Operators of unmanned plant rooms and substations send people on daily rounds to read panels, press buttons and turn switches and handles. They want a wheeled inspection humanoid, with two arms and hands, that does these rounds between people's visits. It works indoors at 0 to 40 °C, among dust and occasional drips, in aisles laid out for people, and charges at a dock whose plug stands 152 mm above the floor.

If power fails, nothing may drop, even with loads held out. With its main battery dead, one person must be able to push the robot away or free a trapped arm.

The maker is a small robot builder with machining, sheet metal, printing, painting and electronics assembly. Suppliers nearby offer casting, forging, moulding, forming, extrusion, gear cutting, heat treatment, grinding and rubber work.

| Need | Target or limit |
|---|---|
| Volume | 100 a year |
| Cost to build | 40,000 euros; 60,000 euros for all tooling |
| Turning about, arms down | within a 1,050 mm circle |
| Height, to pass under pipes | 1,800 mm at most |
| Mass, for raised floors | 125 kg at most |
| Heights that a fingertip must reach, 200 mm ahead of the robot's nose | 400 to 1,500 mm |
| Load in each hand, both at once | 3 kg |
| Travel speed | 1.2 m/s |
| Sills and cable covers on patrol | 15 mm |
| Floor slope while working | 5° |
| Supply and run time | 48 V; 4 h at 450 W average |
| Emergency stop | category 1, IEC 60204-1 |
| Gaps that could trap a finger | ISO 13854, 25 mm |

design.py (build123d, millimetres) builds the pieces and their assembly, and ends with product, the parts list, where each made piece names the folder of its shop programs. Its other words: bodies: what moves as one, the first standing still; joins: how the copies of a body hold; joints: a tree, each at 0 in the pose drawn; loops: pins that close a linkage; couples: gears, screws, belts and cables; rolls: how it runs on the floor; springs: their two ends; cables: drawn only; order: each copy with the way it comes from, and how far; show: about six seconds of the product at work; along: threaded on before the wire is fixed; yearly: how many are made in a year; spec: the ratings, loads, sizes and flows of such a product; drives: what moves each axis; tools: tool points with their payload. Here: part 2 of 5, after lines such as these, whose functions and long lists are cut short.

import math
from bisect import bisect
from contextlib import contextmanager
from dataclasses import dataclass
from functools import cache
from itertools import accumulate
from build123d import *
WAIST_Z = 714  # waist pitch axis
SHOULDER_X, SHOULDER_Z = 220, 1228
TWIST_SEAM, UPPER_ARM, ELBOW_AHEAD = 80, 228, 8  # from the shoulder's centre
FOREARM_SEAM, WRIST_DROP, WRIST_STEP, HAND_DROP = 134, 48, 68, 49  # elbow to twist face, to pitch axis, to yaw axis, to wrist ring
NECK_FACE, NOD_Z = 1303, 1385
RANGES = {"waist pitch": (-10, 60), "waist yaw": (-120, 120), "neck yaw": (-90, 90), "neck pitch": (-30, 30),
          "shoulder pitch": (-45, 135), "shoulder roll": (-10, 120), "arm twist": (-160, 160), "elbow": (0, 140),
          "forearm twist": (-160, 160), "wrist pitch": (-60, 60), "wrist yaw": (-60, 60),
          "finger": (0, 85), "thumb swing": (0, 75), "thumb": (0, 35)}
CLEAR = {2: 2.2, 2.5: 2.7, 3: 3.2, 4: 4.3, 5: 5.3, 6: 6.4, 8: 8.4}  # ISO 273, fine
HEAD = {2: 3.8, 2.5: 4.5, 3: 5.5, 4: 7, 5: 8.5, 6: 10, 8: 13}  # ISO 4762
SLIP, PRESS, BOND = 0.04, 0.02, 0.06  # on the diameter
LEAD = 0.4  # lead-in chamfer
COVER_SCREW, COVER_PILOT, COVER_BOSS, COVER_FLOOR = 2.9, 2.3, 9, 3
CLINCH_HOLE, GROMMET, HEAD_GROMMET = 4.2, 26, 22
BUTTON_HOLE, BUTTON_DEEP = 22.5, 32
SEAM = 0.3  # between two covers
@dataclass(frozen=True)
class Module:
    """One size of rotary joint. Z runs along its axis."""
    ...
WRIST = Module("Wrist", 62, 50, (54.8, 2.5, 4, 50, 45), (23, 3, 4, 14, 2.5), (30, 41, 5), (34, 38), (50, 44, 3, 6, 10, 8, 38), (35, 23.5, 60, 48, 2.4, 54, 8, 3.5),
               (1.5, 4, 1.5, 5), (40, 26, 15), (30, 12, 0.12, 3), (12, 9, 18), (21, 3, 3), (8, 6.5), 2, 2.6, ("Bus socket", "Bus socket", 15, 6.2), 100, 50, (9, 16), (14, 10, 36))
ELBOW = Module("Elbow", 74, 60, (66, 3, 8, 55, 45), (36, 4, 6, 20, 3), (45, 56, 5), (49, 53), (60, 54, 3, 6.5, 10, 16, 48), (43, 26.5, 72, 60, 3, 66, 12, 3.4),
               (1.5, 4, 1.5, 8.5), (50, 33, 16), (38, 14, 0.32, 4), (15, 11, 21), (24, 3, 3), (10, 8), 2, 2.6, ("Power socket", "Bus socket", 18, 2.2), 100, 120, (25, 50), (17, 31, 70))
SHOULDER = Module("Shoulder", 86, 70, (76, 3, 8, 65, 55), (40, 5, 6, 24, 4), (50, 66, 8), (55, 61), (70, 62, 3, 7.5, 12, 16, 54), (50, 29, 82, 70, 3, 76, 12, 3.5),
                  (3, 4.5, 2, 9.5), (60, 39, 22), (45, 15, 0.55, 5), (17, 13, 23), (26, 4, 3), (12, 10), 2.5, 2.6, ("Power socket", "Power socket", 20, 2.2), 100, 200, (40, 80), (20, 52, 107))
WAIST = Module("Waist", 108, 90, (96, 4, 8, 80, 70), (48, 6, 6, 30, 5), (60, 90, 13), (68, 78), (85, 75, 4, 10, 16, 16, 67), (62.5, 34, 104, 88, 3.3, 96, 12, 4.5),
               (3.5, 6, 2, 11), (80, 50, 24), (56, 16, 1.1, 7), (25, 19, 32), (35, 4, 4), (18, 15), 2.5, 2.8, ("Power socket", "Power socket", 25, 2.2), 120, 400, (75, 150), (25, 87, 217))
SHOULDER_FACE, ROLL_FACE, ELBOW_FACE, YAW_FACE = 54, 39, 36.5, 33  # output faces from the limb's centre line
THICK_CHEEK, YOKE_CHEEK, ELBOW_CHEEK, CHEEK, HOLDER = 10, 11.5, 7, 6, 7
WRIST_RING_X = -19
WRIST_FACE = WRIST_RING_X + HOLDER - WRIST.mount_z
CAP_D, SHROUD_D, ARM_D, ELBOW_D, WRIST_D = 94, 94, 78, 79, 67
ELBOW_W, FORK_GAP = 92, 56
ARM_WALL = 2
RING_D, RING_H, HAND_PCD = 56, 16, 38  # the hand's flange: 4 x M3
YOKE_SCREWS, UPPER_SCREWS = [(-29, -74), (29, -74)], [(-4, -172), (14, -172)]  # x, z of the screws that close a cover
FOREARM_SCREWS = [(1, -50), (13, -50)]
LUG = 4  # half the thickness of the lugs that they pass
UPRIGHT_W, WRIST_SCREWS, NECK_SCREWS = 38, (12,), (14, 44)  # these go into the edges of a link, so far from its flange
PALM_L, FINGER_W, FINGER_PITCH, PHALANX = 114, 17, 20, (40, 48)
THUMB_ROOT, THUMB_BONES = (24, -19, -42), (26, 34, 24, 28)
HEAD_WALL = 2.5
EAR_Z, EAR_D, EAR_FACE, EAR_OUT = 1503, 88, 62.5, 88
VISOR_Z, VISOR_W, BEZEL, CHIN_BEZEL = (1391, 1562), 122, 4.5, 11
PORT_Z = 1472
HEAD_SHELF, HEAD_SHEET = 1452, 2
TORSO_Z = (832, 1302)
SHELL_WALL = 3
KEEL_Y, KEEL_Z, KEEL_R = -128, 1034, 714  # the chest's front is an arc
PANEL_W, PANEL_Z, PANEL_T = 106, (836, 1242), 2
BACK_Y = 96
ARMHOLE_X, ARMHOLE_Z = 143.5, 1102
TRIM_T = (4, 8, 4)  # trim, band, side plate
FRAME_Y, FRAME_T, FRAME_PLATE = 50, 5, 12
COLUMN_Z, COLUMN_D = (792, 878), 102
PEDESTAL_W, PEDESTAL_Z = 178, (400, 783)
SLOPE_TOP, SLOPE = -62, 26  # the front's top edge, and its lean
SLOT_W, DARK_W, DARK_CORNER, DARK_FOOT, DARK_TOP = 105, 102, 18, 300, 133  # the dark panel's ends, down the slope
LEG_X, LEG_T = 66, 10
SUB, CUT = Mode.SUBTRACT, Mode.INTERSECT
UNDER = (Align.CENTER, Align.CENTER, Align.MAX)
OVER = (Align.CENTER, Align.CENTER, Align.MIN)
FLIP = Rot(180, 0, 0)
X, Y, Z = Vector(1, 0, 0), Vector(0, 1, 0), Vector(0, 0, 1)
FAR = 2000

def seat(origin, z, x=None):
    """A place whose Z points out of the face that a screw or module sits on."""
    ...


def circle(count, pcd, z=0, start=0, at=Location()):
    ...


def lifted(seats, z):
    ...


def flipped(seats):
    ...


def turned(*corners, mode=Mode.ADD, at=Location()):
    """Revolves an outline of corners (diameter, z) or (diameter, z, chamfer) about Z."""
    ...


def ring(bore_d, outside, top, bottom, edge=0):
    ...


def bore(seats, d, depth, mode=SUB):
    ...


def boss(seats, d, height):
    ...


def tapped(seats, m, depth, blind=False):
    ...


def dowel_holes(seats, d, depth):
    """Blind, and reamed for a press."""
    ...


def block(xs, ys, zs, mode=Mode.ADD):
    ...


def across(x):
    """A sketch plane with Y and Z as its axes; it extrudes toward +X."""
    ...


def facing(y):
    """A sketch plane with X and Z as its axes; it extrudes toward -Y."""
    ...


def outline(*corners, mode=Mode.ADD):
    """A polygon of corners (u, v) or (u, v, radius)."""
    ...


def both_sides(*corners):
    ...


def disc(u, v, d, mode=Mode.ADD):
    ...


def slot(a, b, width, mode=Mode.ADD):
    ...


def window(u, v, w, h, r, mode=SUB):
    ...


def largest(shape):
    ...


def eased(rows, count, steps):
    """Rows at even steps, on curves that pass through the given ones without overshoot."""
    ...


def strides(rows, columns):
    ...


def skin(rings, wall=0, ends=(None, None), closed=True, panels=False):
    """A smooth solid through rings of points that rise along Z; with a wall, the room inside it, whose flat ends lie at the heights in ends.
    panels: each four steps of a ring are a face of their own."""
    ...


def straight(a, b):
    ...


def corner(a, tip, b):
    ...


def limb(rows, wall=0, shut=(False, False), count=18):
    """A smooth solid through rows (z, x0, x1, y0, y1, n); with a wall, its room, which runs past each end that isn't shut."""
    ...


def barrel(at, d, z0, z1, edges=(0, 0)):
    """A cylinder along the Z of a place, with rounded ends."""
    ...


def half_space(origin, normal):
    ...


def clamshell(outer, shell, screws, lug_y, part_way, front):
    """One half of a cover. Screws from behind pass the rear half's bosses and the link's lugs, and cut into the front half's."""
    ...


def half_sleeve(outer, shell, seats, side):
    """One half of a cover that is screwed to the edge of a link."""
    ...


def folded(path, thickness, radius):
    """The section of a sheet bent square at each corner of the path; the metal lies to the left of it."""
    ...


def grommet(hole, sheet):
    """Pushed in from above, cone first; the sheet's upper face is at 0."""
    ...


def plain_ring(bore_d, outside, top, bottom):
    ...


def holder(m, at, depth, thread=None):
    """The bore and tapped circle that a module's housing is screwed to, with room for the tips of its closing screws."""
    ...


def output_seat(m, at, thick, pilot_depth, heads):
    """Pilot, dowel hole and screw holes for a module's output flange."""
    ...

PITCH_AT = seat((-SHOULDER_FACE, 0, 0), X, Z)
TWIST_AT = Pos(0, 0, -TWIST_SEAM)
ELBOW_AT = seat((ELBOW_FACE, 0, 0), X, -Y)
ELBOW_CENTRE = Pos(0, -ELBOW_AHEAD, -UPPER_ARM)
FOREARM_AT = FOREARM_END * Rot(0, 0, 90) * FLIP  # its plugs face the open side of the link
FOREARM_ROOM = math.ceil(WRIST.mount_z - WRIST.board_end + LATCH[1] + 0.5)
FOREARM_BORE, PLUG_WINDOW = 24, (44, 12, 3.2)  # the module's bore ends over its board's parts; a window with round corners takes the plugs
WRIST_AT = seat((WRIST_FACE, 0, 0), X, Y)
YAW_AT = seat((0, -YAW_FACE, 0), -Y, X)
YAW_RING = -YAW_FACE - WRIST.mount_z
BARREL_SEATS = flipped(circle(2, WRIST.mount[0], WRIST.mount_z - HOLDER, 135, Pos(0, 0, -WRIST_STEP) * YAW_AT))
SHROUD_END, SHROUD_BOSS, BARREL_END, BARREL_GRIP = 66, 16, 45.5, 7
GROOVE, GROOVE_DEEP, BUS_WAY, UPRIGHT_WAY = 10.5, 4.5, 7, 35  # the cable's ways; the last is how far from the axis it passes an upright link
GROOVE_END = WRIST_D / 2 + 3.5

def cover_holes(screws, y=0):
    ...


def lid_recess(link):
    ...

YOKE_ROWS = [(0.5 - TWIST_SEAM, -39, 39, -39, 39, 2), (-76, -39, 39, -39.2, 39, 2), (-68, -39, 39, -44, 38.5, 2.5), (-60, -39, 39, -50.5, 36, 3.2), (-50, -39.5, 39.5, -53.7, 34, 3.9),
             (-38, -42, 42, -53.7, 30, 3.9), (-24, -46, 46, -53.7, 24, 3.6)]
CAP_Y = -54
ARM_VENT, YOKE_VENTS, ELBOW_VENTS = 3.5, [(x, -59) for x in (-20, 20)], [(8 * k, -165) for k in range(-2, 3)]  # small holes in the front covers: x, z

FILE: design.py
@cache
def yoke_cover():
    """The neck under the shoulder cap: its outer body and its shell."""
    ahead = seat((0, 0, 0), -Y, X)
    with BuildPart() as outer:
        add(limb(YOKE_ROWS))
        add(barrel(ahead, CAP_D + 6, ROLL_FACE + 0.5, -CAP_Y, (0, 2.5)))
    with BuildPart() as shell:
        add(outer.part)
        add(limb(YOKE_ROWS, ARM_WALL), mode=SUB)
        add(barrel(ahead, CAP_D + 2, 0, -CAP_Y - ARM_WALL), mode=SUB)
        add(barrel(ahead, SHROUD_D + 4, -70, ROLL_FACE + 0.4), mode=SUB)
        with BuildSketch(facing(70)):  # clears the shroud as the arm rolls inward
            outline(*both_sides((1, -54), (24, -54), (60, -60), (60, 0)))
        extrude(amount=70 + ROLL_FACE + 0.4, mode=SUB)
        add(barrel(ahead, CAP_D - 10, 0, 70), mode=SUB)
    return outer.part, shell.part


def vented(cover, vents):
    with BuildPart() as p:
        add(cover)
        bore([seat((x, CAP_Y, z), -Y) for x, z in vents], ARM_VENT, 32)
    return p.part


def make_yoke_front_cover():
    return vented(clamshell(*yoke_cover(), YOKE_SCREWS, 0, Y, True), YOKE_VENTS)


def make_yoke_rear_cover():
    return clamshell(*yoke_cover(), YOKE_SCREWS, 0, Y, False)


def make_shoulder_cap():
    r, pilot = CAP_D / 2, CAP_D / 2 - 5.15
    with BuildPart() as p:
        with BuildSketch(Plane.XZ):
            with BuildLine():
                Polyline((0, 8), (pilot - 8, 4), (pilot - 2, 1), (pilot - 2, -ARM_WALL), (pilot, -ARM_WALL), (pilot, 0), (r, 0))
                Spline((r, 0), (r - 3, 4.2), (r - 14, 7.6), (0, 10.5), tangents=((0, 1), (-1, 0)), tangent_scalars=(0.6, 1))
                Line((0, 10.5), (0, 8))
            make_face()
        revolve(axis=Axis.Z)
    return p.part


WEB_Y, WEB_X = (-20.5, 18), 40
CHEEK_SEATS = [seat((WEB_X - 2, 6, -174), X), seat((-14, 0, UPPER_SCREWS[0][1]), -X)]
ARM_HOLE, ARM_CROSSING = (-17.5, -16.5), -182  # the cable leaves the link's cup, and crosses over the elbow module
CUP_FOOT, CUP_FLOOR, PRONG_X, CHEEK_FLOOR = UPPER_SCREWS[0][1] + 5, 5, FORK_GAP / 2 + 0.5, ELBOW_FACE + 1.5
# A thin nylon bush lines each hole by which the cable passes through a link: hole, length.
LINK_BUSHES, LINK_BUSH_WALL = {"Cup bush": (8.5, CUP_FLOOR), "Cheek bush": (8.5, CHEEK_FLOOR - PRONG_X), "Upright bush": (9, HOLDER)}, 0.4
CUP_BUSH_AT, CHEEK_BUSH_AT = Pos(*ARM_HOLE, CUP_FOOT + CUP_FLOOR), seat((CHEEK_FLOOR, -ELBOW_AHEAD, ARM_CROSSING), X)


def link_bush(name):
    hole, length = LINK_BUSHES[name]
    return plain_ring(hole - 2 * LINK_BUSH_WALL, hole - BOND, 0, -length)


def make_upper_arm_link():
    """A cup round the twist module's motor. Its thick neck reaches down to the rim of the elbow module, and a short cheek from there to the flange.."""
    top, neck, face = ELBOW.mount_z - TWIST_SEAM, UPPER_SCREWS[0][1], ELBOW_FACE + ELBOW_CHEEK
    foot, prong = CUP_FOOT, PRONG_X
    with BuildPart() as p:
        with BuildSketch(Plane.XY.offset(top)):
            Circle(ELBOW.brim / 2)
        extrude(amount=foot - top)
        with BuildSketch(across(0)):  # under the cover's scoop
            outline((-34.6, top), (-26.5, foot), (33, foot), (33, top))
        extrude(amount=50, both=True, mode=CUT)
        with BuildSketch(across(prong)):
            outline((WEB_Y[0], foot), (WEB_Y[1], foot), (WEB_Y[1], neck - 35), (WEB_Y[0], neck - 35))
            disc(-ELBOW_AHEAD, -UPPER_ARM, ELBOW.outer + 2, SUB)
        extrude(amount=ELBOW_FACE - prong)
        with BuildSketch(across(ELBOW_FACE)):
            disc(-ELBOW_AHEAD, -UPPER_ARM, 68)
            outline((WEB_Y[0], foot), (WEB_Y[1], foot), (WEB_Y[1], -UPPER_ARM), (WEB_Y[0], -UPPER_ARM))
        extrude(amount=ELBOW_CHEEK)
        block((WEB_X, face), (-FAR, FAR), (neck - 13, 0), SUB)
        block((-14, ELBOW_FACE), (-LUG, LUG), (neck - 4, foot))
        with BuildSketch(facing(WEB_Y[1])):
            outline((16, foot + 1), (16, foot), (20, foot, 3.2), (20, neck - 6), (ELBOW_FACE, neck - 6), (ELBOW_FACE, foot), (24, foot), (24, foot + 1))
        extrude(amount=WEB_Y[1] - WEB_Y[0])
        holder(ELBOW, TWIST_AT, top - foot - CUP_FLOOR, 7)
        output_seat(ELBOW, ELBOW_CENTRE * ELBOW_AT, ELBOW_CHEEK, ELBOW_CHEEK, "sunk")
        bore([CUP_BUSH_AT], *LINK_BUSHES["Cup bush"])
        with BuildSketch(across(face)):  # the cable's way
            slot((-ELBOW_AHEAD, -UPPER_ARM), (-ELBOW_AHEAD, ARM_CROSSING), BUS_WAY)
        extrude(amount=CHEEK_FLOOR - face, mode=SUB)
        bore(lifted([CHEEK_BUSH_AT], face - CHEEK_FLOOR), LINK_BUSHES["Cheek bush"][0], face - prong)
        cover_holes(UPPER_SCREWS)
        bore(lifted(CHEEK_SEATS[:1], 2), COVER_BOSS + 1, 2)
        tapped(CHEEK_SEATS[:1], 3, 6, blind=True)
        tapped(CHEEK_SEATS[1:], 3, 4.5, blind=True)
    return p.part


UPPER_ROWS = [(-UPPER_ARM, -46, 46, -40, 27, 7), (-200, -46, 46, -38, 30, 7), (-184, -46, 46, -38, 33, 6.4), (-168, -44, 44, -38, 36, 4.4), (-145, -40, 40, -39, 38.6, 2.5),
              (-122, -39, 39, -39, 39, 2), (-TWIST_SEAM - 0.5, -39, 39, -39, 39, 2)]
SCOOP_Z, SCOOP = -125, 13  # where the flat for the folded forearm starts, and its lean; it starts under the reducer
FORK_TOP, CHEEK_TOP = 56, -164


@cache
def upper_arm_cover():
    axis = ELBOW_CENTRE * seat((0, 0, 0), X, Y)
    lean = Vector(0, -math.cos(math.radians(SCOOP)), -math.sin(math.radians(SCOOP)))
    bodies = []
    for wall in (0, ARM_WALL):
        with BuildPart() as b:
            add(limb(UPPER_ROWS, wall))
            add(half_space(Vector(0, -ARM_D / 2, SCOOP_Z) - lean * wall, lean), mode=SUB)
            add(barrel(axis, ELBOW_D - 2 * wall, wall - ELBOW_W / 2 - 0.3, ELBOW_W / 2 + 0.3 - wall, (3.5 - wall, 3.5 - wall)))
        bodies.append(b.part)
    with BuildPart() as shell:
        add(bodies[0])
        add(bodies[1], mode=SUB)
        bore([TWIST_AT], ELBOW.outer + 0.5, 0.3 - ELBOW.skirt_end)
        bore([TWIST_AT], ELBOW.brim + 0.5, 0.3 - ELBOW.mount_z)
        with BuildSketch(across(-FORK_GAP / 2)):
            disc(-ELBOW_AHEAD, -UPPER_ARM, ELBOW_D + 3)
            outline((-70, FORK_TOP - UPPER_ARM), (-15, FORK_TOP - UPPER_ARM), (50, 10 - UPPER_ARM), (50, -300), (-70, -300))
        extrude(amount=FORK_GAP, mode=SUB)
    return bodies[0], shell.part


def upper_arm_half(front):
    with BuildPart() as p:
        add(clamshell(*upper_arm_cover(), UPPER_SCREWS, 0, Y, front))
        for s in (1, -1):
            block((s * FORK_GAP / 2, s * FAR), (-FAR, FAR), (-FAR, CHEEK_TOP + SEAM), SUB)
        block((-FAR, FAR), (-FAR, -18), (-FAR, FORK_TOP - UPPER_ARM), SUB)
    return largest(p.part)


def make_upper_arm_front_cover():
    return vented(upper_arm_half(True), ELBOW_VENTS)


def make_upper_arm_rear_cover():
    return upper_arm_half(False)


def elbow_cheek(side):
    """One prong of the elbow's fork; it goes on from the side, with a screw into the link."""
    outer, shell = upper_arm_cover()
    at = CHEEK_SEATS[side < 0]
    with BuildPart() as p:
        add(shell)
        block((side * (FORK_GAP / 2 + SEAM), side * FAR), (-FAR, FAR), (-FAR, CHEEK_TOP), CUT)
        add((at * Solid.make_cylinder(COVER_BOSS / 2, 40)) & outer)
        bore(flipped([at]), CLEAR[3], 40)
        bore(flipped(lifted([at], COVER_FLOOR)), 6.2, 40)
    return largest(p.part)


def make_elbow_drive_cheek():
    return elbow_cheek(1)


def make_elbow_idle_cheek():
    return elbow_cheek(-1)


def make_forearm_link():
    """A ring round the elbow module and a ring round the forearm's twist module."""
    face, foot, y, z = ELBOW_FACE + ELBOW.mount_z, -FOREARM_SEAM - WRIST.mount_z, ELBOW_AHEAD, FOREARM_SCREWS[0][1]
    ring_t, fork, sole = HOLDER + 1, (-18, -4.3), foot + HOLDER
    half, toe = WRIST.case / 2 + 2.5, WRIST.brim / 2 + 1.5
    plan = [(fork[1], y - 29.6), (fork[1], y + 29.6), (fork[0], y + 26), (-26.5, y + 13.9), (-26.5, y - 13.9), (fork[0], y - 26)]
    with BuildPart() as p:
        with BuildSketch(across(fork[0])):
            outline((-12, 0), (-12, -44, 10), (y - half, -67), (y - half, sole, 3.2), (y - toe, sole), (y - toe, foot), (y + toe, foot), (y + toe, sole), (y + half, sole, 3.2),
                    (y + half, -66), (y + 26, -58), (y + 26, 0))
        extrude(amount=fork[1] - fork[0])
        with BuildSketch(Plane.XY.offset(foot)):
            outline(*plan)
        extrude(amount=-foot, mode=CUT)
        with BuildSketch(across(face)):  # room for the module
            Circle(ELBOW.outer / 2 + 1)
            Rectangle(ELBOW.outer, 40)
        extrude(amount=fork[1] - face, mode=SUB)
        with BuildSketch(across(face)):
            Circle(ELBOW.brim / 2)
            outline((-7, -20), (-7, -56, 4), (27, -56, 4), (27, -20))
        extrude(amount=-ring_t)
        with BuildSketch(Plane.XY.offset(foot)):
            disc(0, y, WRIST.brim)
            outline(*plan)
        extrude(amount=HOLDER)
        block((fork[1], 18), (y - LUG, y + LUG), (z - 4, z + 4))
        holder(ELBOW, ELBOW_AT, ring_t)
        holder(WRIST, FOREARM_AT, HOLDER)
        bore([seat((0, y, foot), -Z)], WRIST.case, FOREARM_BORE)
        with BuildSketch(across(fork[0])):
            window(y, foot + FOREARM_ROOM - PLUG_WINDOW[1] / 2, *PLUG_WINDOW, Mode.ADD)
        extrude(amount=fork[1] - fork[0], mode=SUB)
        with BuildSketch(across(face - ring_t)):  # the cable's way
            slot((y, -20), (y, -60), BUS_WAY)
        extrude(amount=5, mode=SUB)
        cover_holes(FOREARM_SCREWS, y)
    return p.part


FOREARM_ROWS = [(0.5 - FOREARM_SEAM, -33.5, 33.5, -25.5, 41.5, 2), (-112, -34, 34, -26, 42, 2.2), (-92, -34, 34, -26, 42, 2.5), (-72, -33, 33, -24, 42, 3.3),
                (-54, -29.5, 29.5, -19.5, 41, 4.2), (-40, -27.2, 27.2, -18, 40, 4.5), (-10, -27, 27, -26, 37.5, 5)]


@cache
def forearm_cover():
    axis = seat((0, 0, 0), X, Y)
    with BuildPart() as outer:
        add(limb(FOREARM_ROWS))
        add(barrel(axis, ELBOW_D, 0.5 - FORK_GAP / 2, FORK_GAP / 2 - 0.5))
    with BuildPart() as shell:
        add(outer.part)
        add(limb(FOREARM_ROWS, ARM_WALL), mode=SUB)
        add(barrel(axis, ELBOW_D - 2 * ARM_WALL, -50, 50), mode=SUB)
    return outer.part, shell.part


def make_forearm_front_cover():
    return clamshell(*forearm_cover(), FOREARM_SCREWS, ELBOW_AHEAD, (0, FOREARM_SEAM, ELBOW_AHEAD), True)


def make_forearm_rear_cover():
    return clamshell(*forearm_cover(), FOREARM_SCREWS, ELBOW_AHEAD, (0, FOREARM_SEAM, ELBOW_AHEAD), False)


def edge_screws(drops, side, at=Location()):
    return [at * seat((WRIST_RING_X + HOLDER / 2, side * UPRIGHT_W / 2, -z), Y * side) for z in drops]


def upright_bush(drop):
    return {"Upright bush": seat((WRIST_RING_X, 0, UPRIGHT_WAY - drop), -X)}


def upright_link(drop, screws):
    """Sits on a twist flange, and holds a module across it; the cable passes through it to that module's board."""
    half = UPRIGHT_W / 2
    with BuildPart() as p:
        with BuildSketch(Plane.XY.offset(-CHEEK)):
            outline((WRIST_RING_X, -half), (half, -half, 14), (half, half, 14), (WRIST_RING_X, half))
        extrude(amount=CHEEK)
        with BuildSketch(across(WRIST_RING_X)) as s:
            disc(0, -drop, WRIST.brim)
            outline(*both_sides((half, -CHEEK), (half, -drop)))
            fillet(s.vertices().filter_by_position(Axis.Y, 1 - drop, -CHEEK - 1), 6.2)
            disc(0, UPRIGHT_WAY - drop, LINK_BUSHES["Upright bush"][0], SUB)
        extrude(amount=HOLDER)
        holder(WRIST, Pos(0, 0, -drop) * WRIST_AT, HOLDER)
        output_seat(WRIST, FLIP * Rot(0, 0, -90), CHEEK, CHEEK, "plain")
        tapped(edge_screws(screws, 1) + edge_screws(screws, -1), 3, 6.5, blind=True)
    return p.part


def make_wrist_link():
    return upright_link(WRIST_DROP, WRIST_SCREWS)


WRIST_ROWS = [(-WRIST_DROP, -43, 32, -31, 31, 4.5), (-28, -41, 32, -31.5, 31.5, 3.6), (-14, -36, 33, -33, 33, 2.5), (-0.5, -33.5, 33.5, -33.5, 33.5, 2)]


@cache
def wrist_cover():
    axis = seat((0, 0, -WRIST_DROP), X, Y)
    with BuildPart() as outer:
        add(limb(WRIST_ROWS, count=10))
        add(barrel(axis, WRIST_D, -BARREL_END, WRIST_FACE - 0.5, (5, 0)))
    with BuildPart() as shell:
        add(outer.part)
        add(limb(WRIST_ROWS, ARM_WALL, count=10), mode=SUB)
        add(barrel(axis, WRIST_D - 2 * ARM_WALL, ARM_WALL - BARREL_END, 50, (3, 0)), mode=SUB)
    return outer.part, shell.part


def make_wrist_front_cover():
    return half_sleeve(*wrist_cover(), edge_screws(WRIST_SCREWS, -1), -1)


def make_wrist_rear_cover():
    return half_sleeve(*wrist_cover(), edge_screws(WRIST_SCREWS, 1), 1)


def make_wrist_cross_link():
    """Turns on the wrist's pitch flange, and holds the yaw module."""
    with BuildPart() as p:
        with BuildSketch(across(WRIST_FACE)):
            Circle(24)
            outline((-24, 0), (0, -WRIST_STEP - 10, 8), (24, -WRIST_STEP - 10, 4), (24, 0))
        extrude(amount=CHEEK)
        with BuildSketch(facing(YAW_RING + HOLDER)):
            disc(0, -WRIST_STEP, WRIST.brim)
            outline((0, 22 - WRIST_STEP), (WRIST_FACE, 22 - WRIST_STEP, 3.2), (WRIST_FACE, 26 - WRIST_STEP), (WRIST_FACE + 1, 26 - WRIST_STEP),
                    (WRIST_FACE + 1, -WRIST_STEP - 10), (0, -WRIST_STEP - 10))
        extrude(amount=HOLDER)
        holder(WRIST, Pos(0, 0, -WRIST_STEP) * YAW_AT, HOLDER)
        output_seat(WRIST, WRIST_AT, CHEEK, GROOVE_DEEP, "sunk")
        with BuildSketch(across(WRIST_FACE)):  # the cable's way
            slot((0, 0), (0, 2 - GROOVE_END), GROOVE)
        extrude(amount=GROOVE_DEEP, mode=SUB)
        lid_recess("wrist cross")
        tapped(BARREL_SEATS, 2.5, HOLDER)
    return p.part


def make_wrist_barrel():
    back = seat((0, 0, -WRIST_STEP), Y, X)
    with BuildPart() as p:
        add(barrel(back, WRIST_D, 0.5 - YAW_FACE, BARREL_END, (0, 2)))
        add(barrel(back, WRIST_D - 2 * ARM_WALL, -50, BARREL_END - ARM_WALL), mode=SUB)
        boss(BARREL_SEATS, 8, BARREL_END - YAW_RING - HOLDER - 1)
        add(barrel(back, WRIST.case + 0.8, 0, BARREL_END - ARM_WALL), mode=SUB)
        block((14, 40), (-50, YAW_RING + HOLDER + 12), (-WRIST_STEP - 10.5, 22.5 - WRIST_STEP), SUB)
        bore(flipped(BARREL_SEATS), CLEAR[2.5], 40)
        bore(flipped(lifted(BARREL_SEATS, BARREL_GRIP)), HEAD[2.5] + 0.5, 20)
    return largest(p.part)


HAND_SEATS = circle(4, HAND_PCD, 0, 45)


def make_hand_link():
    with BuildPart() as p:
        with BuildSketch(facing(-YAW_FACE)):
            Circle(24)
            outline((-24, 0), (-19, -HAND_DROP), (19, -HAND_DROP), (24, 0))
        extrude(amount=CHEEK)
        with BuildSketch(Plane.XY.offset(-HAND_DROP)):
            Circle(RING_D / 2 - 2)
            outline((-19, -YAW_FACE), (19, -YAW_FACE), (19, 0), (-19, 0))
        extrude(amount=CHEEK)
        output_seat(WRIST, YAW_AT, CHEEK, GROOVE_DEEP, "sunk")
        with BuildSketch(facing(-YAW_FACE)):  # the cable's way
            slot((0, 0), (0, 2 - GROOVE_END), GROOVE)
        extrude(amount=GROOVE_DEEP, mode=SUB)
        lid_recess("hand")
        bore([Pos(0, 0, CHEEK - HAND_DROP)], 26, CHEEK)
        bore([Pos(0, 0, CHEEK - HAND_DROP) * s for s in HAND_SEATS], CLEAR[3], CHEEK)
    return p.part


def make_wrist_ring():
    with BuildPart() as p:
        turned((22, 2), (26 - SLIP, 2, LEAD), (26 - SLIP, 0), (RING_D, 0, 1), (RING_D, -RING_H, 1.5), (30, -RING_H, LEAD), (30, 3 - RING_H), (22, 3 - RING_H))
        bore(HAND_SEATS, CLEAR[3], RING_H)
    return p.part


# ================================================================ Hand: a bought unit, drawn as the right one with its palm toward -Y
PALM_ROWS = [(-104, -41, 41, -11, 13, 5), (-85, -42, 42, -13, 15, 4.5), (-55, -39, 39, -14, 18, 3.6), (-32, -31, 31, -17, 20, 2.8), (-16, -24, 24, -21, 22, 2.2), (-8, -22.5, 22.5, -22.5, 22.5, 2)]
FINGER_X = [(k - 1.5) * FINGER_PITCH for k in range(4)]
FINGER_DROP = (PALM_L, PALM_L + 3, PALM_L, PALM_L - 1)
TONGUE = 7
THUMB_AXIS = Pos(-THUMB_ROOT[0], *THUMB_ROOT[1:])


def make_right_palm():
    with BuildPart() as p:
        add(limb(PALM_ROWS, count=12))
        turned((0, 2.5), (30 - SLIP, 2.5, LEAD), (30 - SLIP, 0), (48, 0, 1), (48, -13, 1), (0, -13))
        for x, z in zip(FINGER_X, FINGER_DROP):
            with BuildSketch(across(x - TONGUE / 2)):
                slot((0, -98), (0, -z), 13)
            extrude(amount=TONGUE)
        bore([THUMB_AXIS * Pos(0, 0, 13)], 23, 26)
        with BuildSketch(Plane.XY.offset(THUMB_ROOT[2] - 13)):  # the thumb's swing
            outline((-THUMB_ROOT[0], THUMB_ROOT[1] + 11.5), (-70, THUMB_ROOT[1] + 11.5), (-70, -60), (11.5 - THUMB_ROOT[0], -60), (11.5 - THUMB_ROOT[0], THUMB_ROOT[1]))
        extrude(amount=26, mode=SUB)
        boss([THUMB_AXIS * Pos(0, 0, 13), THUMB_AXIS * Pos(0, 0, -13) * FLIP], 18, 5)
        with BuildSketch(facing(-13.5)):  # the palm's pad
            window(8, -78, 52, 36, 10, Mode.ADD)
        extrude(amount=2, both=True)
        tapped(HAND_SEATS, 3, 9)
    return p.part


def make_left_palm():
    return mirror(make_right_palm(), Plane.YZ)


def bone(length, width, root, tip, forked=True, last=False):
    """A phalanx along -Z, hinged about X: forked at its root, with a tongue or a rounded tip at its end."""
    with BuildPart() as p:
        with BuildSketch(across(-width / 2)):
            Circle(root / 2)
            disc(0, tip / 2 - length if last else -length, tip)
            end = tip / 2 - length if last else -length
            outline((-root / 2, 0), (-tip / 2, end), (tip / 2, end), (root / 2, 0))
        extrude(amount=width)
        fillet([e for e in p.edges() if abs(abs(e.center().X) - width / 2) < 1e-6], 3.5 if last else 2.5)
        if not last:
            with BuildSketch(across(-width / 2), across(TONGUE / 2)):
                disc(0, -length, tip + 2.5)
                outline((-20, -length), (-20, tip / 2 + 6 - length), (0, tip / 2 + 1.25 - length), (0, -length))
            extrude(amount=(width - TONGUE) / 2, mode=SUB)
        if forked:
            block((-TONGUE / 2 - 0.15, TONGUE / 2 + 0.15), (-20, 20), (-root / 2 - 1.5, 20), SUB)
    return largest(p.part)


def make_finger_root():
    return bone(PHALANX[0], FINGER_W, 17, 14)


def make_finger_tip():
    return bone(PHALANX[1], FINGER_W - 1, 14, 10, last=True)


def make_thumb_swivel():
    """Swings about Z; its tongue points along -X."""
    with BuildPart() as p:
        Cylinder(11, 25.6)
        with BuildSketch(facing(TONGUE / 2)):
            slot((0, 0), (-THUMB_BONES[0], 0), 16)
        extrude(amount=TONGUE)
    return p.part


def make_thumb_root():
    return bone(THUMB_BONES[1], FINGER_W + 3, 21, 18)


def make_thumb_middle():
    return bone(THUMB_BONES[2], FINGER_W + 2, 18, 16)


def make_thumb_tip():
    return bone(THUMB_BONES[3], FINGER_W + 1, 16, 11, last=True)


# ================================================================ Neck and head
NECK_LINK = Pos(0, 0, NECK_FACE) * FLIP
NOD_AT = NECK_LINK * Pos(0, 0, NECK_FACE - NOD_Z) * WRIST_AT
NECK_ROWS = [(1295, -52, 52, -52, 52, 2), (1308, -51.5, 51.5, -51.5, 51.5, 2), (1335, -48, 48, -47, 47, 2.3), (1362, -46, 46, -46, 46, 2.9), (NOD_Z, -46, 46, -46, 46, 3.1),
             (1402, -46, 46, -42.5, 42.5, 3.3), (1414, -45.5, 45.5, -35.5, 35.5, 3.5), (1422, -45, 45, -27, 27, 3.5)]
HEAD_ROWS = [(1350, -8, 8, -91, -77, 2), (1355, -24, 24, -97, -48, 2.1), (1366, -41, 41, -101, -8, 2.2), (1380, -54, 54, -103, 24, 2.4), (1400, -64, 64, -105, 48, 2.5),
             (1440, -73, 73, -108, 72, 2.6), (1490, -77, 77, -109, 86, 2.6), (1535, -74, 74, -101, 84, 2.5), (1565, -62, 62, -83, 68, 2.4), (1586, -42, 42, -57, 44, 2.2),
             (1596, -22, 22, -32, 20, 2), (1599, -8, 8, -14, 2, 2)]
VISOR_OUTLINE = [(0, 0), (0.4, 0.065), (0.8, 0.32), (1, 0.66), (0.72, 0.915), (0, 1)]  # shares of its half width and its height
VISOR_GAP = 0.1
SHELF_SEATS = [Pos(x, y, HEAD_SHELF) for x in (-14, 14) for y in (-26, -10)]
EAR_SEATS = [seat((s * EAR_FACE, 0, EAR_Z), X * s, Y) for s in (1, -1)]
EAR_PCD, EAR_GRIP, NECK_ROOM = 66, 15.5, 49
HEAD_WAY = Pos(18, 14, HEAD_SHELF + HEAD_SHEET)
HEAD_FRAME = [(HEAD_WALL - EAR_FACE, EAR_Z + 12), (HEAD_WALL - EAR_FACE, HEAD_SHELF), (EAR_FACE - HEAD_WALL, HEAD_SHELF), (EAR_FACE - HEAD_WALL, EAR_Z + 12)]
CAMERA_Y, DEPTH_Z = -59, 1527  # close behind the visor, so that its rim stays out of the view
CAMERA_FRAME = [(CAMERA_Y, DEPTH_Z + 12), (CAMERA_Y, HEAD_SHELF + HEAD_SHEET), (-2, HEAD_SHELF + HEAD_SHEET)]
DEPTH_AT, LENS_AT = seat((0, CAMERA_Y, DEPTH_Z), -Y, X), seat((0, CAMERA_Y, PORT_Z + 4), -Y, X)
DEPTH_HOLES, LENS_HOLES = circle(2, 45), circle(2, 24)


def make_neck_link():
    return upright_link(NOD_Z - NECK_FACE, NECK_SCREWS)


@cache
def neck_sleeve():
    outer = limb(NECK_ROWS)
    with BuildPart() as shell:
        add(outer)
        add(limb(NECK_ROWS, HEAD_WALL), mode=SUB)
        block((WRIST_FACE - 1, WRIST_FACE + CHEEK + 1), (-FAR, FAR), (NOD_Z + 2, NOD_Z + 50), SUB)
    return outer, shell.part


def make_neck_front_sleeve():
    return half_sleeve(*neck_sleeve(), edge_screws(NECK_SCREWS, 1, NECK_LINK), -1)


def make_neck_rear_sleeve():
    return half_sleeve(*neck_sleeve(), edge_screws(NECK_SCREWS, -1, NECK_LINK), 1)


def make_head_bracket():
    """Turns on the neck's pitch flange."""
    with BuildPart() as p:
        with BuildSketch(across(WRIST_FACE)):
            disc(0, NOD_Z, 38)
            outline((-19, NOD_Z), (19, NOD_Z), (12, HEAD_SHELF), (-34, HEAD_SHELF), (-34, HEAD_SHELF - CHEEK), (-19, NOD_Z + 36, 10))
        extrude(amount=CHEEK)
        block((-22, WRIST_FACE), (-34, -2), (HEAD_SHELF - CHEEK, HEAD_SHELF))
        output_seat(WRIST, NOD_AT, CHEEK, GROOVE_DEEP, "sunk")
        with BuildSketch(across(WRIST_FACE)):
            slot((0, NOD_Z), (0, NOD_Z + GROOVE_END), GROOVE)
        extrude(amount=GROOVE_DEEP, mode=SUB)
        lid_recess("head")
        tapped(SHELF_SEATS, 4, CHEEK)
    return p.part


def make_head_frame():
    with BuildPart() as p:
        with BuildSketch(facing(42)):
            folded(HEAD_FRAME, HEAD_SHEET, HEAD_SHEET)
        extrude(amount=84)
        bore(lifted(SHELF_SEATS, HEAD_SHEET), CLEAR[4], HEAD_SHEET)
        bore([HEAD_WAY], HEAD_GROMMET, HEAD_SHEET)
        bore([s for ear in EAR_SEATS for s in circle(2, EAR_PCD, -HEAD_WALL, 0, ear)], CLINCH_HOLE, HEAD_SHEET)
    return p.part


def make_head_grommet():
    return grommet(HEAD_GROMMET, HEAD_SHEET)


def make_camera_bracket():
    with BuildPart() as p:
        with BuildSketch(across(-30)):
            folded(CAMERA_FRAME, HEAD_SHEET, HEAD_SHEET)
        extrude(amount=60)
        bore(lifted(SHELF_SEATS, 2 * HEAD_SHEET), CLEAR[4], HEAD_SHEET)
        bore([DEPTH_AT * s for s in DEPTH_HOLES] + [LENS_AT * s for s in LENS_HOLES], CLEAR[3], HEAD_SHEET)
        bore([DEPTH_AT, LENS_AT], 11, HEAD_SHEET)
    return p.part


def egg(inset, chin):
    """The bezel's outline on the face, as a cone from the middle of the head, so that it cuts the shell nearly square."""
    apex, flank = Vector(0, 0, 1445), visor_flank(inset, chin)
    rays = [head_body(0).find_intersection_points(Axis(flank @ (k / 10), Y))[0][0] - apex for k in range(11)]
    halves = [Edge.make_spline([apex + ray * (y / ray.Y) for ray in rays], tangents=[X, -X], scale=False) for y in (-60, -120)]
    return Solid.make_loft([Wire([half, half.mirror(Plane.YZ)]) for half in halves], ruled=True)


def visor_flank(inset, chin):
    w, low, top = VISOR_W / 2 - inset, VISOR_Z[0] + chin, VISOR_Z[1] - inset
    return Edge.make_spline([Vector(u * w, -200, low + v * (top - low)) for u, v in VISOR_OUTLINE], tangents=[X, -X], scale=False)


def visor_prism(gap):
    """The visor's own outline, which is routed straight from the front."""
    flank = visor_flank(BEZEL + gap, CHIN_BEZEL + gap)
    return Solid.extrude(Face(Wire([flank, flank.mirror(Plane.YZ)])), Y * 150)


@cache
def head_body(wall):
    return limb(HEAD_ROWS, wall, (True, True), 30)


def neck_sweep(half_width):
    """The room that the neck takes as the head nods."""
    tilt = math.radians(RANGES["neck pitch"][1])
    with BuildPart() as p:
        with BuildSketch(across(-half_width)):
            disc(0, NOD_Z, 2 * NECK_ROOM)
            outline(*both_sides(*((y * math.cos(tilt) + d * math.sin(tilt), NOD_Z + y * math.sin(tilt) - d * math.cos(tilt)) for y, d in ((48, 0), (52, 90)))))
        extrude(amount=2 * half_width)
    return p.part


@cache
def head_shell():
    with BuildPart() as room:
        add(head_body(HEAD_WALL))
        add([barrel(s, EAR_D + 1 + 2 * HEAD_WALL, -HEAD_WALL, 40) for s in EAR_SEATS], mode=SUB)
    with BuildPart() as p:
        add(head_body(0))
        add(room.part, mode=SUB)
        add([barrel(s, EAR_D + 1, 0, 40) for s in EAR_SEATS], mode=SUB)
        add(neck_sweep(NECK_ROOM), mode=SUB)
        bore([s for ear in EAR_SEATS for s in circle(2, EAR_PCD, 0, 0, ear)], CLEAR[3], HEAD_WALL)
        bore([ear * Pos(0, 20, 0) for ear in EAR_SEATS[:1]] + [ear * Pos(0, -20, 0) for ear in EAR_SEATS[1:]], 8, HEAD_WALL)
    return p.part


def make_face_shell():
    with BuildPart() as bevel:  # blunts the edge of the jaw
        with BuildSketch(facing(0)):
            outline(*both_sides((NECK_ROOM - 8, NOD_Z + 4), (NECK_ROOM + 12, NOD_Z - 20)))
        extrude(amount=100)
        add(neck_sweep(70), mode=CUT)
    with BuildPart() as p:
        add(head_shell())
        add(bevel.part, mode=SUB)
        add(half_space((0, -SEAM / 2, 0), -Y), mode=CUT)
        add(egg(0, 0), mode=SUB)
    return largest(p.part)


def make_skull_shell():
    with BuildPart() as p:
        add(head_shell())
        add(half_space((0, SEAM / 2, 0), Y), mode=CUT)
    return largest(p.part)


def make_visor_bezel():
    with BuildPart() as p:
        add(egg(0.1, 0.1))
        add(visor_prism(0), mode=SUB)
        add(egg(BEZEL - 0.4, CHIN_BEZEL - 0.4), mode=SUB)  # bevels its lip
        add(head_body(-0.8), mode=CUT)
        add(head_body(HEAD_WALL), mode=SUB)
    return largest(p.part)


def make_visor():
    """A window of even thickness, formed from smoked optical sheet; the depth camera is calibrated behind it."""
    with BuildPart() as p:
        add(visor_prism(VISOR_GAP))
        add(head_body(0), mode=CUT)
        add(head_body(HEAD_WALL), mode=SUB)
        bore([seat((0, -120, PORT_Z), -Y)], 11, 30)
    return largest(p.part)

def make_port_ring():
    with BuildPart() as p:
        ring(7, 10.9, 0, -4, 0.3)
    return p.part


def make_ear():
    h = EAR_OUT - EAR_FACE
    with BuildPart() as p:
        turned((EAR_D, 0), (EAR_D, h - 9), (EAR_D - 14, h - 2), (56, h - 2), (52, h), (0, h), (0, h - 3), (36, h - 3), (36, h - 6), (40.2, h - 6), (40.2, h - 13), (52, 0))
        bore(circle(2, EAR_PCD, h), CLEAR[3], h)
        bore(circle(2, EAR_PCD, h), 6.2, h - EAR_GRIP)
        bore([Pos(0, 0, h)] + circle(6, 14, h) + circle(12, 27, h), 2.6, 3)  # the speaker's grille
    return p.part


def make_speaker():
    with BuildPart() as p:
        turned((0, -1), (34, -1), (34, 0), (40, 0), (40, -4), (24, -9), (24, -14), (0, -14))
    return p.part


def make_depth_camera():
    with BuildPart() as p:
        with BuildSketch():
            SlotOverall(90, 25)
        extrude(amount=25)
        bore([Pos(x, 0, 25) for x in (-32, 0, 32)], 9, 1)
        tapped(flipped(DEPTH_HOLES), 3, 6)
    return p.part


def make_face_camera():
    with BuildPart() as p:
        Box(32, 30, 22, align=OVER)
        boss([Pos(0, -4, 22)], 15, 20)
        tapped(flipped(LENS_HOLES), 3, 6)
    return p.part


# ================================================================ Torso
YAW_FACE_Z = COLUMN_Z[1] - WAIST.mount_z
WAIST_YAW_AT = Pos(0, 0, YAW_FACE_Z)
HOLDER_X = SHOULDER_X - SHOULDER_FACE + SHOULDER.mount_z
NECK_PLATE_Z = NECK_FACE + WRIST.mount_z
FRAME_HALF, HOLDER_FOOT = 45, 1125
FRAME_HOLES = ([(x, YAW_FACE_Z + FRAME_PLATE / 2) for x in (-34, 0, 34)] + [(x, NECK_PLATE_Z - FRAME_PLATE / 2) for x in (-30, 30)]
               + [(s * (HOLDER_X - FRAME_PLATE / 2), z) for s in (1, -1) for z in (1140, 1175, 1210)])
FRAME_DOWELS = ([(x, z) for z in (YAW_FACE_Z + FRAME_PLATE / 2, NECK_PLATE_Z - FRAME_PLATE / 2) for x in (-17, 17)]
                + [(s * (HOLDER_X - FRAME_PLATE / 2), z) for s in (1, -1) for z in (1157, 1193)])
FRAME_POSTS = [(x, z) for x in (-44, 44) for z in (1090, 1190)]  # the back shell's spacers
CHEST_SCREWS = [(-30, 1062), (30, 1062), (-12, 1192), (12, 1192)]  # a driver reaches them from behind, past the computer
MOUNT_Z, DUCT_Z = (1052, 1202), (844, 1051.5)
FAN_Z, FAN_D, FAN_HOLES = 1012, 60, 50
TORSO_WAYS = [(x, FAN_Z) for x in (-17, 17)]
COMPUTER_Z, COMPUTER, COMPUTER_HOLES = 1125, (110, 110, 66), 96
HUB_Z, HUB_BOARD, HUB_HOLES = 1140, (116, 86), (104, 76)
TRIM_POSTS, TRIM_SPACER = [(y, 1148) for y in (-28, 28)], 40

# z, half width, y of the flank's edge and half width of the keel in front, y of the front; the same three behind; how round it is
TORSO_ROWS = [(820, 59, 70, 52, 96, 40, 36, 63, 0), (834, 61.5, 70, 54, 100, 42, 38, 67, 0), (862, 69, 66, 58, 107, 46, 44, 76, 0), (906, 76, 60, 59, 117, 52, 50, 87, 0),
              (975, 86, 54, 60, 126, 56, 56, BACK_Y, 0), (1016, 97, 53, 60, 128, 56, 58, BACK_Y, 0), (1039, 117, 54, 60, 128, 57, 62, BACK_Y, 0),
              (1057, 146, 56, 60, 128, 58, 66, BACK_Y, 0), (1081, 163, 58, 60, 127, 60, 70, BACK_Y, 0), (1110, 164, 62, 60, 124, 62, 72, BACK_Y, 0),
              (1204, 161, 65, 60, 107, 64, 72, BACK_Y, 0), (1250, 159, 60, 58, 94, 60, 68, 89, 0), (1277, 156, 48, 55, 81, 48, 60, 76, 0), (1290, 142, 38, 50, 70, 38, 52, 67, 0.05),
              (1296, 105, 32, 40, 63, 32, 40, 61, 0.35), (1299, 68, 28, 28, 59, 28, 28, 58.5, 0.9), (1304, 57, 26, 26, 57, 26, 26, 57, 1), (1316, 56.5, 26, 26, 56.5, 26, 26, 56.5, 1)]
FLANK_LEAN, PAST_PARTING, ARMHOLE_R = 0.07, 8, 3.2
CHEST_WINDOW = (0, 955, 78, 210, 10)  # x, z, wide, high, corners
BACK_STOP_AT = seat((0, BACK_Y, 1077), Y, X)  # a stop button at hand height
ARM_RELEASE_AT = seat((0, BACK_Y, 991), Y, X)
OUTLETS, OUTLET_W = [((-33, 1016 + 11 * k), (33, 1016 + 11 * k)) for k in range(4)], 7


def keel(z):
    return KEEL_Y + KEEL_R - math.sqrt(KEEL_R ** 2 - (z - KEEL_Z) ** 2)


def torso_ring(row, front):
    z, w, blend = row[0], row[1], row[8]
    flank, flat, deep = row[2:5] if front else row[5:8]
    if front:
        deep += (-keel(z) - deep) * min(max((PANEL_Z[1] + 24 - z) / 20, 0), 1)
    start, a, b = Vector(w + FLANK_LEAN * PAST_PARTING, -PAST_PARTING, z), Vector(w - FLANK_LEAN * flank, flank, z), Vector(flat, deep, z)
    slope, cut = (b - a).normalized(), min(26, 0.4 * (b - a).length)
    edge = min(5 if front else 22, 0.4 * (b - a).length)
    a0, a1, b0, b1 = a + (start - a).normalized() * min(cut, 0.5 * flank), a + slope * cut, b - slope * edge, b - X * edge
    half = straight(start, a0) + corner(a0, a, a1) + straight(a1, b0) + corner(b0, b, b1) + [b1, b1 - X * b1.X / 2]
    half = [p + (Vector(w * math.cos(t := math.atan2(p.Y, p.X)), deep * math.sin(t), z) - p) * blend for p in half]
    points = half + [Vector(0, deep, z)] + [Vector(-p.X, p.Y, z) for p in half[::-1]]
    return [Vector(-p.X, -p.Y, z) for p in points] if front else points


@cache
def torso_body(front, wall):
    rows = eased(TORSO_ROWS, 64, [s ** 0.75 for s in strides(TORSO_ROWS, (1,))])
    return skin([torso_ring(r, front) for r in rows], wall, (TORSO_ROWS[0][0] + 2, TORSO_ROWS[-1][0] - 2), closed=False, panels=True)


def torso_shell(front):
    side = -1 if front else 1
    with BuildPart() as p:
        add(torso_body(front, 0))
        block((-FAR, FAR), (side * SEAM / 2, side * FAR), TORSO_Z, CUT)
        add(torso_body(front, SHELL_WALL), mode=SUB)
        with BuildSketch(facing(200)):
            for s in (1, -1):
                outline((s * ARMHOLE_X, ARMHOLE_Z, ARMHOLE_R), (s * FAR, ARMHOLE_Z), (s * FAR, FAR), (s * ARMHOLE_X, FAR))
        extrude(amount=400, mode=SUB)
    return p.part


def make_chest_shell():
    with BuildPart() as p:
        add(torso_shell(True))
        with BuildSketch(facing(-60)):  # air passes here behind the perforations
            window(*CHEST_WINDOW, Mode.ADD)
        extrude(amount=80, mode=SUB)
    return largest(p.part)


def make_back_shell():
    with BuildPart() as p:
        add(torso_shell(False))
        bore([seat((x, BACK_Y + 1, z), Y) for x, z in FRAME_POSTS], 4.5, 6)
        bore(lifted([BACK_STOP_AT, ARM_RELEASE_AT], 1), BUTTON_HOLE, 6)
        with BuildSketch(facing(BACK_Y + 5)):  # air outlets
            for a, b in OUTLETS:
                slot(a, b, OUTLET_W)
        extrude(amount=12, mode=SUB)
    return largest(p.part)


PANEL_R = KEEL_R + 0.15
PANEL_CENTRE = Vector(0, KEEL_Y + KEEL_R, KEEL_Z)
PANEL_ARC = [math.asin((z - KEEL_Z) / PANEL_R) for z in PANEL_Z]
PANEL_VENTS = [(x, PANEL_ARC[0] + (26 + 11 * k) / PANEL_R, length) for k in range(21) for x, length in ((-22, 24 - k), (0, 7 - k / 6), (22, 24 - k))]
PANEL_CORNER, VENT_W = 16, 2.6


def make_chest_panel():
    """Perforated in three columns of slots, which shorten upward."""
    with BuildPart() as p:
        with BuildSketch(across(-PANEL_W / 2)):
            disc(PANEL_CENTRE.Y, KEEL_Z, 2 * (PANEL_R + PANEL_T))
            disc(PANEL_CENTRE.Y, KEEL_Z, 2 * PANEL_R, SUB)
            outline((PANEL_CENTRE.Y, KEEL_Z), *((PANEL_CENTRE.Y - FAR * math.cos(t), KEEL_Z + FAR * math.sin(t)) for t in PANEL_ARC), mode=CUT)
        extrude(amount=PANEL_W)
        fillet(p.edges().filter_by(GeomType.LINE).filter_by(lambda e: e.length < 3 and e.center().Z > KEEL_Z), PANEL_CORNER)
        vents = []
        for x, t, length in PANEL_VENTS:
            out = Vector(0, -math.cos(t), math.sin(t))
            with BuildSketch(Plane(PANEL_CENTRE + X * x + out * (PANEL_R - 1), X, out), mode=Mode.PRIVATE) as s:
                SlotOverall(length, VENT_W)
            vents.append(Solid.extrude(s.sketch.face(), out * (PANEL_T + 2)))
        add(vents, mode=SUB)
    return p.part


def chest_tray(zs, width, back, floor):
    """A tray whose rim follows the inside of the chest shell, which is bonded to it."""
    with BuildPart() as p:
        with BuildSketch(facing(back)):
            window(0, sum(zs) / 2, width, zs[1] - zs[0], 10, Mode.ADD)
        extrude(amount=80)
        with BuildSketch(facing(back - floor)):
            window(0, sum(zs) / 2, width - 6, zs[1] - zs[0] - 6, 7, Mode.ADD)
        extrude(amount=80, mode=SUB)
        with BuildSketch(across(-60)):
            disc(PANEL_CENTRE.Y, KEEL_Z, 2 * (KEEL_R - SHELL_WALL - 0.15))
        extrude(amount=120, mode=CUT)
    return p.part


def make_chest_mount():
    """Comes off with the chest shell."""
    back = -FRAME_Y - FRAME_T
    seats = [seat((x, back, z), Y) for x, z in CHEST_SCREWS]
    with BuildPart() as p:
        add(chest_tray(MOUNT_Z, 94, back, 3))
        boss(flipped(seats), COVER_BOSS, 18)
        bore(seats, COVER_PILOT, 18)
    return p.part


def make_air_duct():
    """Closes round the fan, so that it draws its air through the chest's perforations.."""
    back = -FRAME_Y - FRAME_T - 4
    with BuildPart() as p:
        add(chest_tray(DUCT_Z, 88, back, 2))
        with BuildSketch(facing(back)):
            window(0, FAN_Z, FAN_D + 2, FAN_D + 2, 4, Mode.ADD)
        extrude(amount=2, mode=SUB)
    return p.part


def square(z, w, h=None):
    return [(x, z + dz) for x in (-w / 2, w / 2) for dz in (-(h or w) / 2, (h or w) / 2)]


def torso_plate(front):
    """The front plate carries the fan and the chest, the rear one the computer, the hub board and the back shell.."""
    edge = HOLDER_X + 1
    with BuildPart() as p:
        with BuildSketch(facing(FRAME_T)):
            outline(*both_sides((FRAME_HALF, YAW_FACE_Z), (FRAME_HALF, 1040, 20), (edge, HOLDER_FOOT, 6), (edge, 1225, 8), (FRAME_HALF, NECK_PLATE_Z, 6)))
            for x, z in [(0, FAN_Z)] if front else TORSO_WAYS:
                disc(x, z, FAN_D - 3 if front else GROMMET, SUB)
            for s in (1, -1):
                outline((s * 58, 1116, 6), (s * 87, 1136, 6), (s * 87, 1210, 6), (s * 58, 1226, 6), mode=SUB)
            window(0, 1221, 70, 34, 8)
        extrude(amount=FRAME_T)
        at = lambda points: [seat((x, FRAME_T, z), Y) for x, z in points]
        bore(at(FRAME_HOLES), CLEAR[5], FRAME_T)
        bore(at(FRAME_DOWELS), 4.1, FRAME_T)
        bore(at(CHEST_SCREWS), CLEAR[3] if front else 9, FRAME_T)
        tapped(at(square(FAN_Z, FAN_HOLES) if front else FRAME_POSTS), 4, FRAME_T)
        if not front:
            bore(at(square(COMPUTER_Z, COMPUTER_HOLES)), CLEAR[4], FRAME_T)
            tapped(at(square(HUB_Z, *HUB_HOLES)), 3, FRAME_T)
    return p.part


def make_torso_front_plate():
    return torso_plate(True)


def make_torso_rear_plate():
    return torso_plate(False)


def edge_seats(holes):
    return [seat((x, s * FRAME_Y, z), Y * s) for x, z in holes for s in (1, -1)]


def make_torso_base():
    with BuildPart() as p:
        block((-FRAME_HALF, FRAME_HALF), (-FRAME_Y, FRAME_Y), (YAW_FACE_Z, YAW_FACE_Z + FRAME_PLATE))
        output_seat(WAIST, WAIST_YAW_AT, FRAME_PLATE, FRAME_PLATE, "plain")
        tapped(edge_seats(FRAME_HOLES[:3]), 5, 11, blind=True)
        dowel_holes(edge_seats(FRAME_DOWELS[:2]), 4, 8)
    return p.part


def make_neck_plate():
    with BuildPart() as p:
        block((-38, 38), (-FRAME_Y, FRAME_Y), (NECK_PLATE_Z - FRAME_PLATE, NECK_PLATE_Z))
        holder(WRIST, Pos(0, 0, NECK_FACE), FRAME_PLATE)
        tapped(edge_seats(FRAME_HOLES[3:5]), 5, 11, blind=True)
        dowel_holes(edge_seats(FRAME_DOWELS[2:4]), 4, 8)
    return p.part


PITCH_HOLDER = Pos(SHOULDER_X, 0, SHOULDER_Z) * PITCH_AT


def make_shoulder_plate():
    with BuildPart() as p:
        with BuildSketch(across(HOLDER_X)):
            outline(*both_sides((FRAME_Y, HOLDER_FOOT), (FRAME_Y, SHOULDER_Z + 47, 44)))
        extrude(amount=-FRAME_PLATE)
        holder(SHOULDER, PITCH_HOLDER, FRAME_PLATE)
        tapped(edge_seats(FRAME_HOLES[5:7]), 5, 11, blind=True)
        tapped(edge_seats(FRAME_HOLES[7:8]), 5, 8.5, blind=True)
        dowel_holes(edge_seats(FRAME_DOWELS[4:6]), 4, 8)
        tapped([seat((HOLDER_X, y, z), X) for y, z in TRIM_POSTS], 4, FRAME_PLATE)
    return p.part


def trim(inset, thickness):
    """The three layers that close the torso round a shoulder."""
    with BuildPart() as p:
        with BuildSketch(across(0)):
            outline(*both_sides((74 - inset, ARMHOLE_Z + 1.5, 6), (74 - inset, 1294 - inset, 58 - inset)))
            disc(0, SHOULDER_Z, SHOULDER.outer + 3, SUB)
            for y, z in TRIM_POSTS:
                disc(y, z, 4.5, SUB)
        extrude(amount=thickness)
    return p.part


def make_shoulder_trim():
    return trim(0, TRIM_T[0])


def make_shoulder_band():
    return trim(1, TRIM_T[1])


def make_shoulder_side_plate():
    return trim(6, TRIM_T[2])


def make_computer():
    w, h, deep = COMPUTER
    with BuildPart() as p:
        Box(w, h, deep, align=OVER)
        with Locations(*[(x, 0, deep) for x in range(-48, 49, 8)]):
            Box(5, h, 24, align=UNDER, mode=SUB)
        tapped([Pos(x, y) * FLIP for x, y in square(0, COMPUTER_HOLES)], 4, 8)
    return p.part


def make_fan():
    with BuildPart() as p:
        with BuildSketch():
            RectangleRounded(FAN_D, FAN_D, 4)
            Circle(FAN_D / 2 - 1.5, mode=SUB)
            Circle(13)
            for k in range(4):
                Rectangle(FAN_D - 2, 3, rotation=45 * k)
            for x, y in square(0, FAN_HOLES):
                disc(x, y, CLEAR[4], SUB)
        extrude(amount=15)
    return p.part


def plain_board(size, holes):
    with BuildPart() as p:
        with BuildSketch():
            RectangleRounded(*size, 3)
            for x, y in square(0, *holes):
                disc(x, y, CLEAR[3], SUB)
        extrude(amount=Module.BOARD)
    return p.part


def make_hub_board():
    return plain_board(HUB_BOARD, HUB_HOLES)


# ================================================================ Waist and pedestal
WAIST_PITCH_AT = seat((LEG_X, 0, WAIST_Z), X, -Y)
BLOCK_HALF, BLOCK_R = 48, 64
TRUNNION_D, TRUNNION_T, TRUNNION_PCD, TRUNNION_PILOT, TRUNNION_DISH, TRUNNION_GRIP = 120, 16, 108, 100, 12, 8
TRUNNION_AT = seat((-BLOCK_HALF, 0, WAIST_Z), -X, Y)
COLUMN_SEATS = circle(4, 66, COLUMN_Z[0], 45)
COLUMN_FLOOR, TRUNK_X, TRUNK_WAY, TRUNK_REACH = 8, -34, 20, 58
IDLER = (25, 37, 7)  # bearing 6805
IDLER_SEAT = IDLER[1] - PRESS
LEG_FOOT, LEG_DOWELS = (-190, -100, -10, 70), (-145, 30)
LEG_TIES, TIE_D, TIE_SEAT = [(-140, 440), (60, 440), (-55, 600)], 18, 1.5
TIE_HOLES = [(-24, 622), (-2, 622), (10, 445), (36, 445)]  # for the ties that hold the cables, which aren't drawn
# A gas spring pulls down on a crank under the waist block, and so takes the weight of a bow. With 3 kg in each outstretched hand that weight
# reaches 209 N m at 60 degrees. The spring's lever is then 82, so it gives 135 N m and leaves the drive 74
CRANK, ANCHOR_Z, BALANCER_STROKE, BALANCER_D, BALANCER_FORCE = 84, 434, 60, 40, 1650
BALANCER_L = WAIST_Z - CRANK - ANCHOR_Z
BALANCER_SPARE = 3.5  # upright it is drawn so far off its inner stop, and fully bowed it has 3.6 to go: more than the 2 that its length may stray
CLEVIS_Z, CLEVIS_SCREWS = (ANCHOR_Z - 27, ANCHOR_Z - 12), (-24, 24)
ANCHOR_BAR = (CLEVIS_Z[0] - 20, CLEVIS_Z[0])
ANCHOR_BOLTS = [(y, sum(ANCHOR_BAR) / 2) for y in (-8, 8)]
EYE_W, FORK_W = 12, 30  # the eyes of gas spring and dampers, and the forks that hold them
LEG_POSTS = [(-120, 480), (75, 480), (40, 660)]
DOWN_SLOPE = Vector(0, -math.sin(math.radians(SLOPE)), -math.cos(math.radians(SLOPE)))
SLOPE_FACE = Plane((0, SLOPE_TOP, PEDESTAL_Z[1]), X, X.cross(-DOWN_SLOPE))
PEDESTAL_EDGE = 8
NOSE_DRAFT, NOSE_BEND = 1.2, 24
SLOT_END = (PEDESTAL_Z[1] + DOWN_SLOPE.Z * DARK_TOP, WAIST_Z + 8)  # its height in front and behind
# A drum about the pitch axis fills the slot at every angle, and the full bow stops 26 short of the slot's sill (ISO 13854: 25 for a finger)
GUARD_R, GUARD_W, GUARD_TOP, GUARD_SWEEP, SILL_FALL = 89, 102.6, 806, 58, 2
GUARD_SEATS = [seat((x, -COLUMN_D / 2, COLUMN_Z[0] - 8), -Y) for x in (-38, 38)]
NOSE_FALL = math.tan(math.radians(NOSE_DRAFT))


def make_waist_block():
    """Turns with the pitch module's housing, and carries the column and the balancer's crank."""
    pin = WAIST_Z - CRANK
    with BuildPart() as p:
        with BuildSketch(across(-BLOCK_HALF)) as s:
            disc(0, WAIST_Z, 2 * BLOCK_R)
            outline(*both_sides((COLUMN_D / 2, WAIST_Z), (COLUMN_D / 2, COLUMN_Z[0])))
            fillet(s.vertices().filter_by_position(Axis.Y, WAIST_Z + 20, WAIST_Z + 50), 20)
        extrude(amount=2 * BLOCK_HALF)
        with BuildSketch(across(-FORK_W / 2)) as s:
            disc(0, WAIST_Z, 2 * BLOCK_R)
            slot((0, WAIST_Z), (0, pin), 22)
            fillet(s.vertices().filter_by_position(Axis.Y, pin + 10, pin + 30), 10)
        extrude(amount=FORK_W)
        block((-EYE_W / 2, EYE_W / 2), (-30, 30), (pin - 20, pin + 10), SUB)
        bore([seat((FORK_W / 2, 0, pin), X)], 8.02, FORK_W)
        bore([WAIST_PITCH_AT], WAIST.outer + 2, -WAIST.mount_z)
        holder(WAIST, WAIST_PITCH_AT, 60, 11)
        bore([TRUNNION_AT], TRUNNION_PILOT, 2.5)
        tapped(circle(4, TRUNNION_PCD, 0, 45, TRUNNION_AT), 5, 11, blind=True)
        tapped([Rot(0, 0, turn) * s for turn in (0, 180) for s in GUARD_SEATS], 4, 8.5, blind=True)
        tapped(COLUMN_SEATS, 6, 10, blind=True)
        bore([Pos(0, 0, COLUMN_Z[0])], 30, 3)
        bore([Pos(TRUNK_X, 0, COLUMN_Z[0])], TRUNK_WAY, 34)
        with BuildSketch(across(-BLOCK_HALF)):  # the trunk passes here over the rim of the module's board
            window(0, WAIST_Z + TRUNK_REACH / 2, TRUNK_WAY + 1, TRUNK_REACH, 5.2, Mode.ADD)
        extrude(amount=BLOCK_HALF + TRUNK_X, mode=SUB)
    return p.part


def make_balancer_anchor():
    """Spans the pedestal under the gas spring."""
    with BuildPart() as p:
        block((-LEG_X, LEG_X), (-15, 15), ANCHOR_BAR)
        bore([Pos(x, 0, ANCHOR_BAR[1]) for x in CLEVIS_SCREWS], CLEAR[6], ANCHOR_BAR[1] - ANCHOR_BAR[0])
        tapped([seat((s * LEG_X, y, z), X * s) for s in (1, -1) for y, z in ANCHOR_BOLTS], 6, 13, blind=True)
    return p.part


def make_balancer_clevis():
    """It is pinned to the slack gas spring, whatever its length; two screws then draw it down onto the anchor, and the spring off its stop."""
    half = CLEVIS_SCREWS[1] + 8
    with BuildPart() as p:
        block((-half, half), (-12, 12), CLEVIS_Z)
        for s in (1, -1):
            block((s * EYE_W / 2, s * FORK_W / 2), (-12, 12), (CLEVIS_Z[1], ANCHOR_Z + 10))
        bore([seat((FORK_W / 2, 0, ANCHOR_Z), X)], 8.02, FORK_W)
        tapped([Pos(x, 0, CLEVIS_Z[1]) for x in CLEVIS_SCREWS], 6, CLEVIS_Z[1] - CLEVIS_Z[0])
    return p.part


def make_balancer_body():
    with BuildPart() as p:
        turned((0, 6), (10, 6), (10, 16), (BALANCER_D, 16, 2), (BALANCER_D, BALANCER_L - 22, 2), (10.1, BALANCER_L - 22), (10.1, 32 - BALANCER_SPARE), (0, 32 - BALANCER_SPARE))
        eye(0)
    return p.part


def make_balancer_rod():
    with BuildPart() as p:
        turned((0, BALANCER_L - 6), (10, BALANCER_L - 6), (10, 32), (0, 32))
        eye(BALANCER_L)
    return p.part
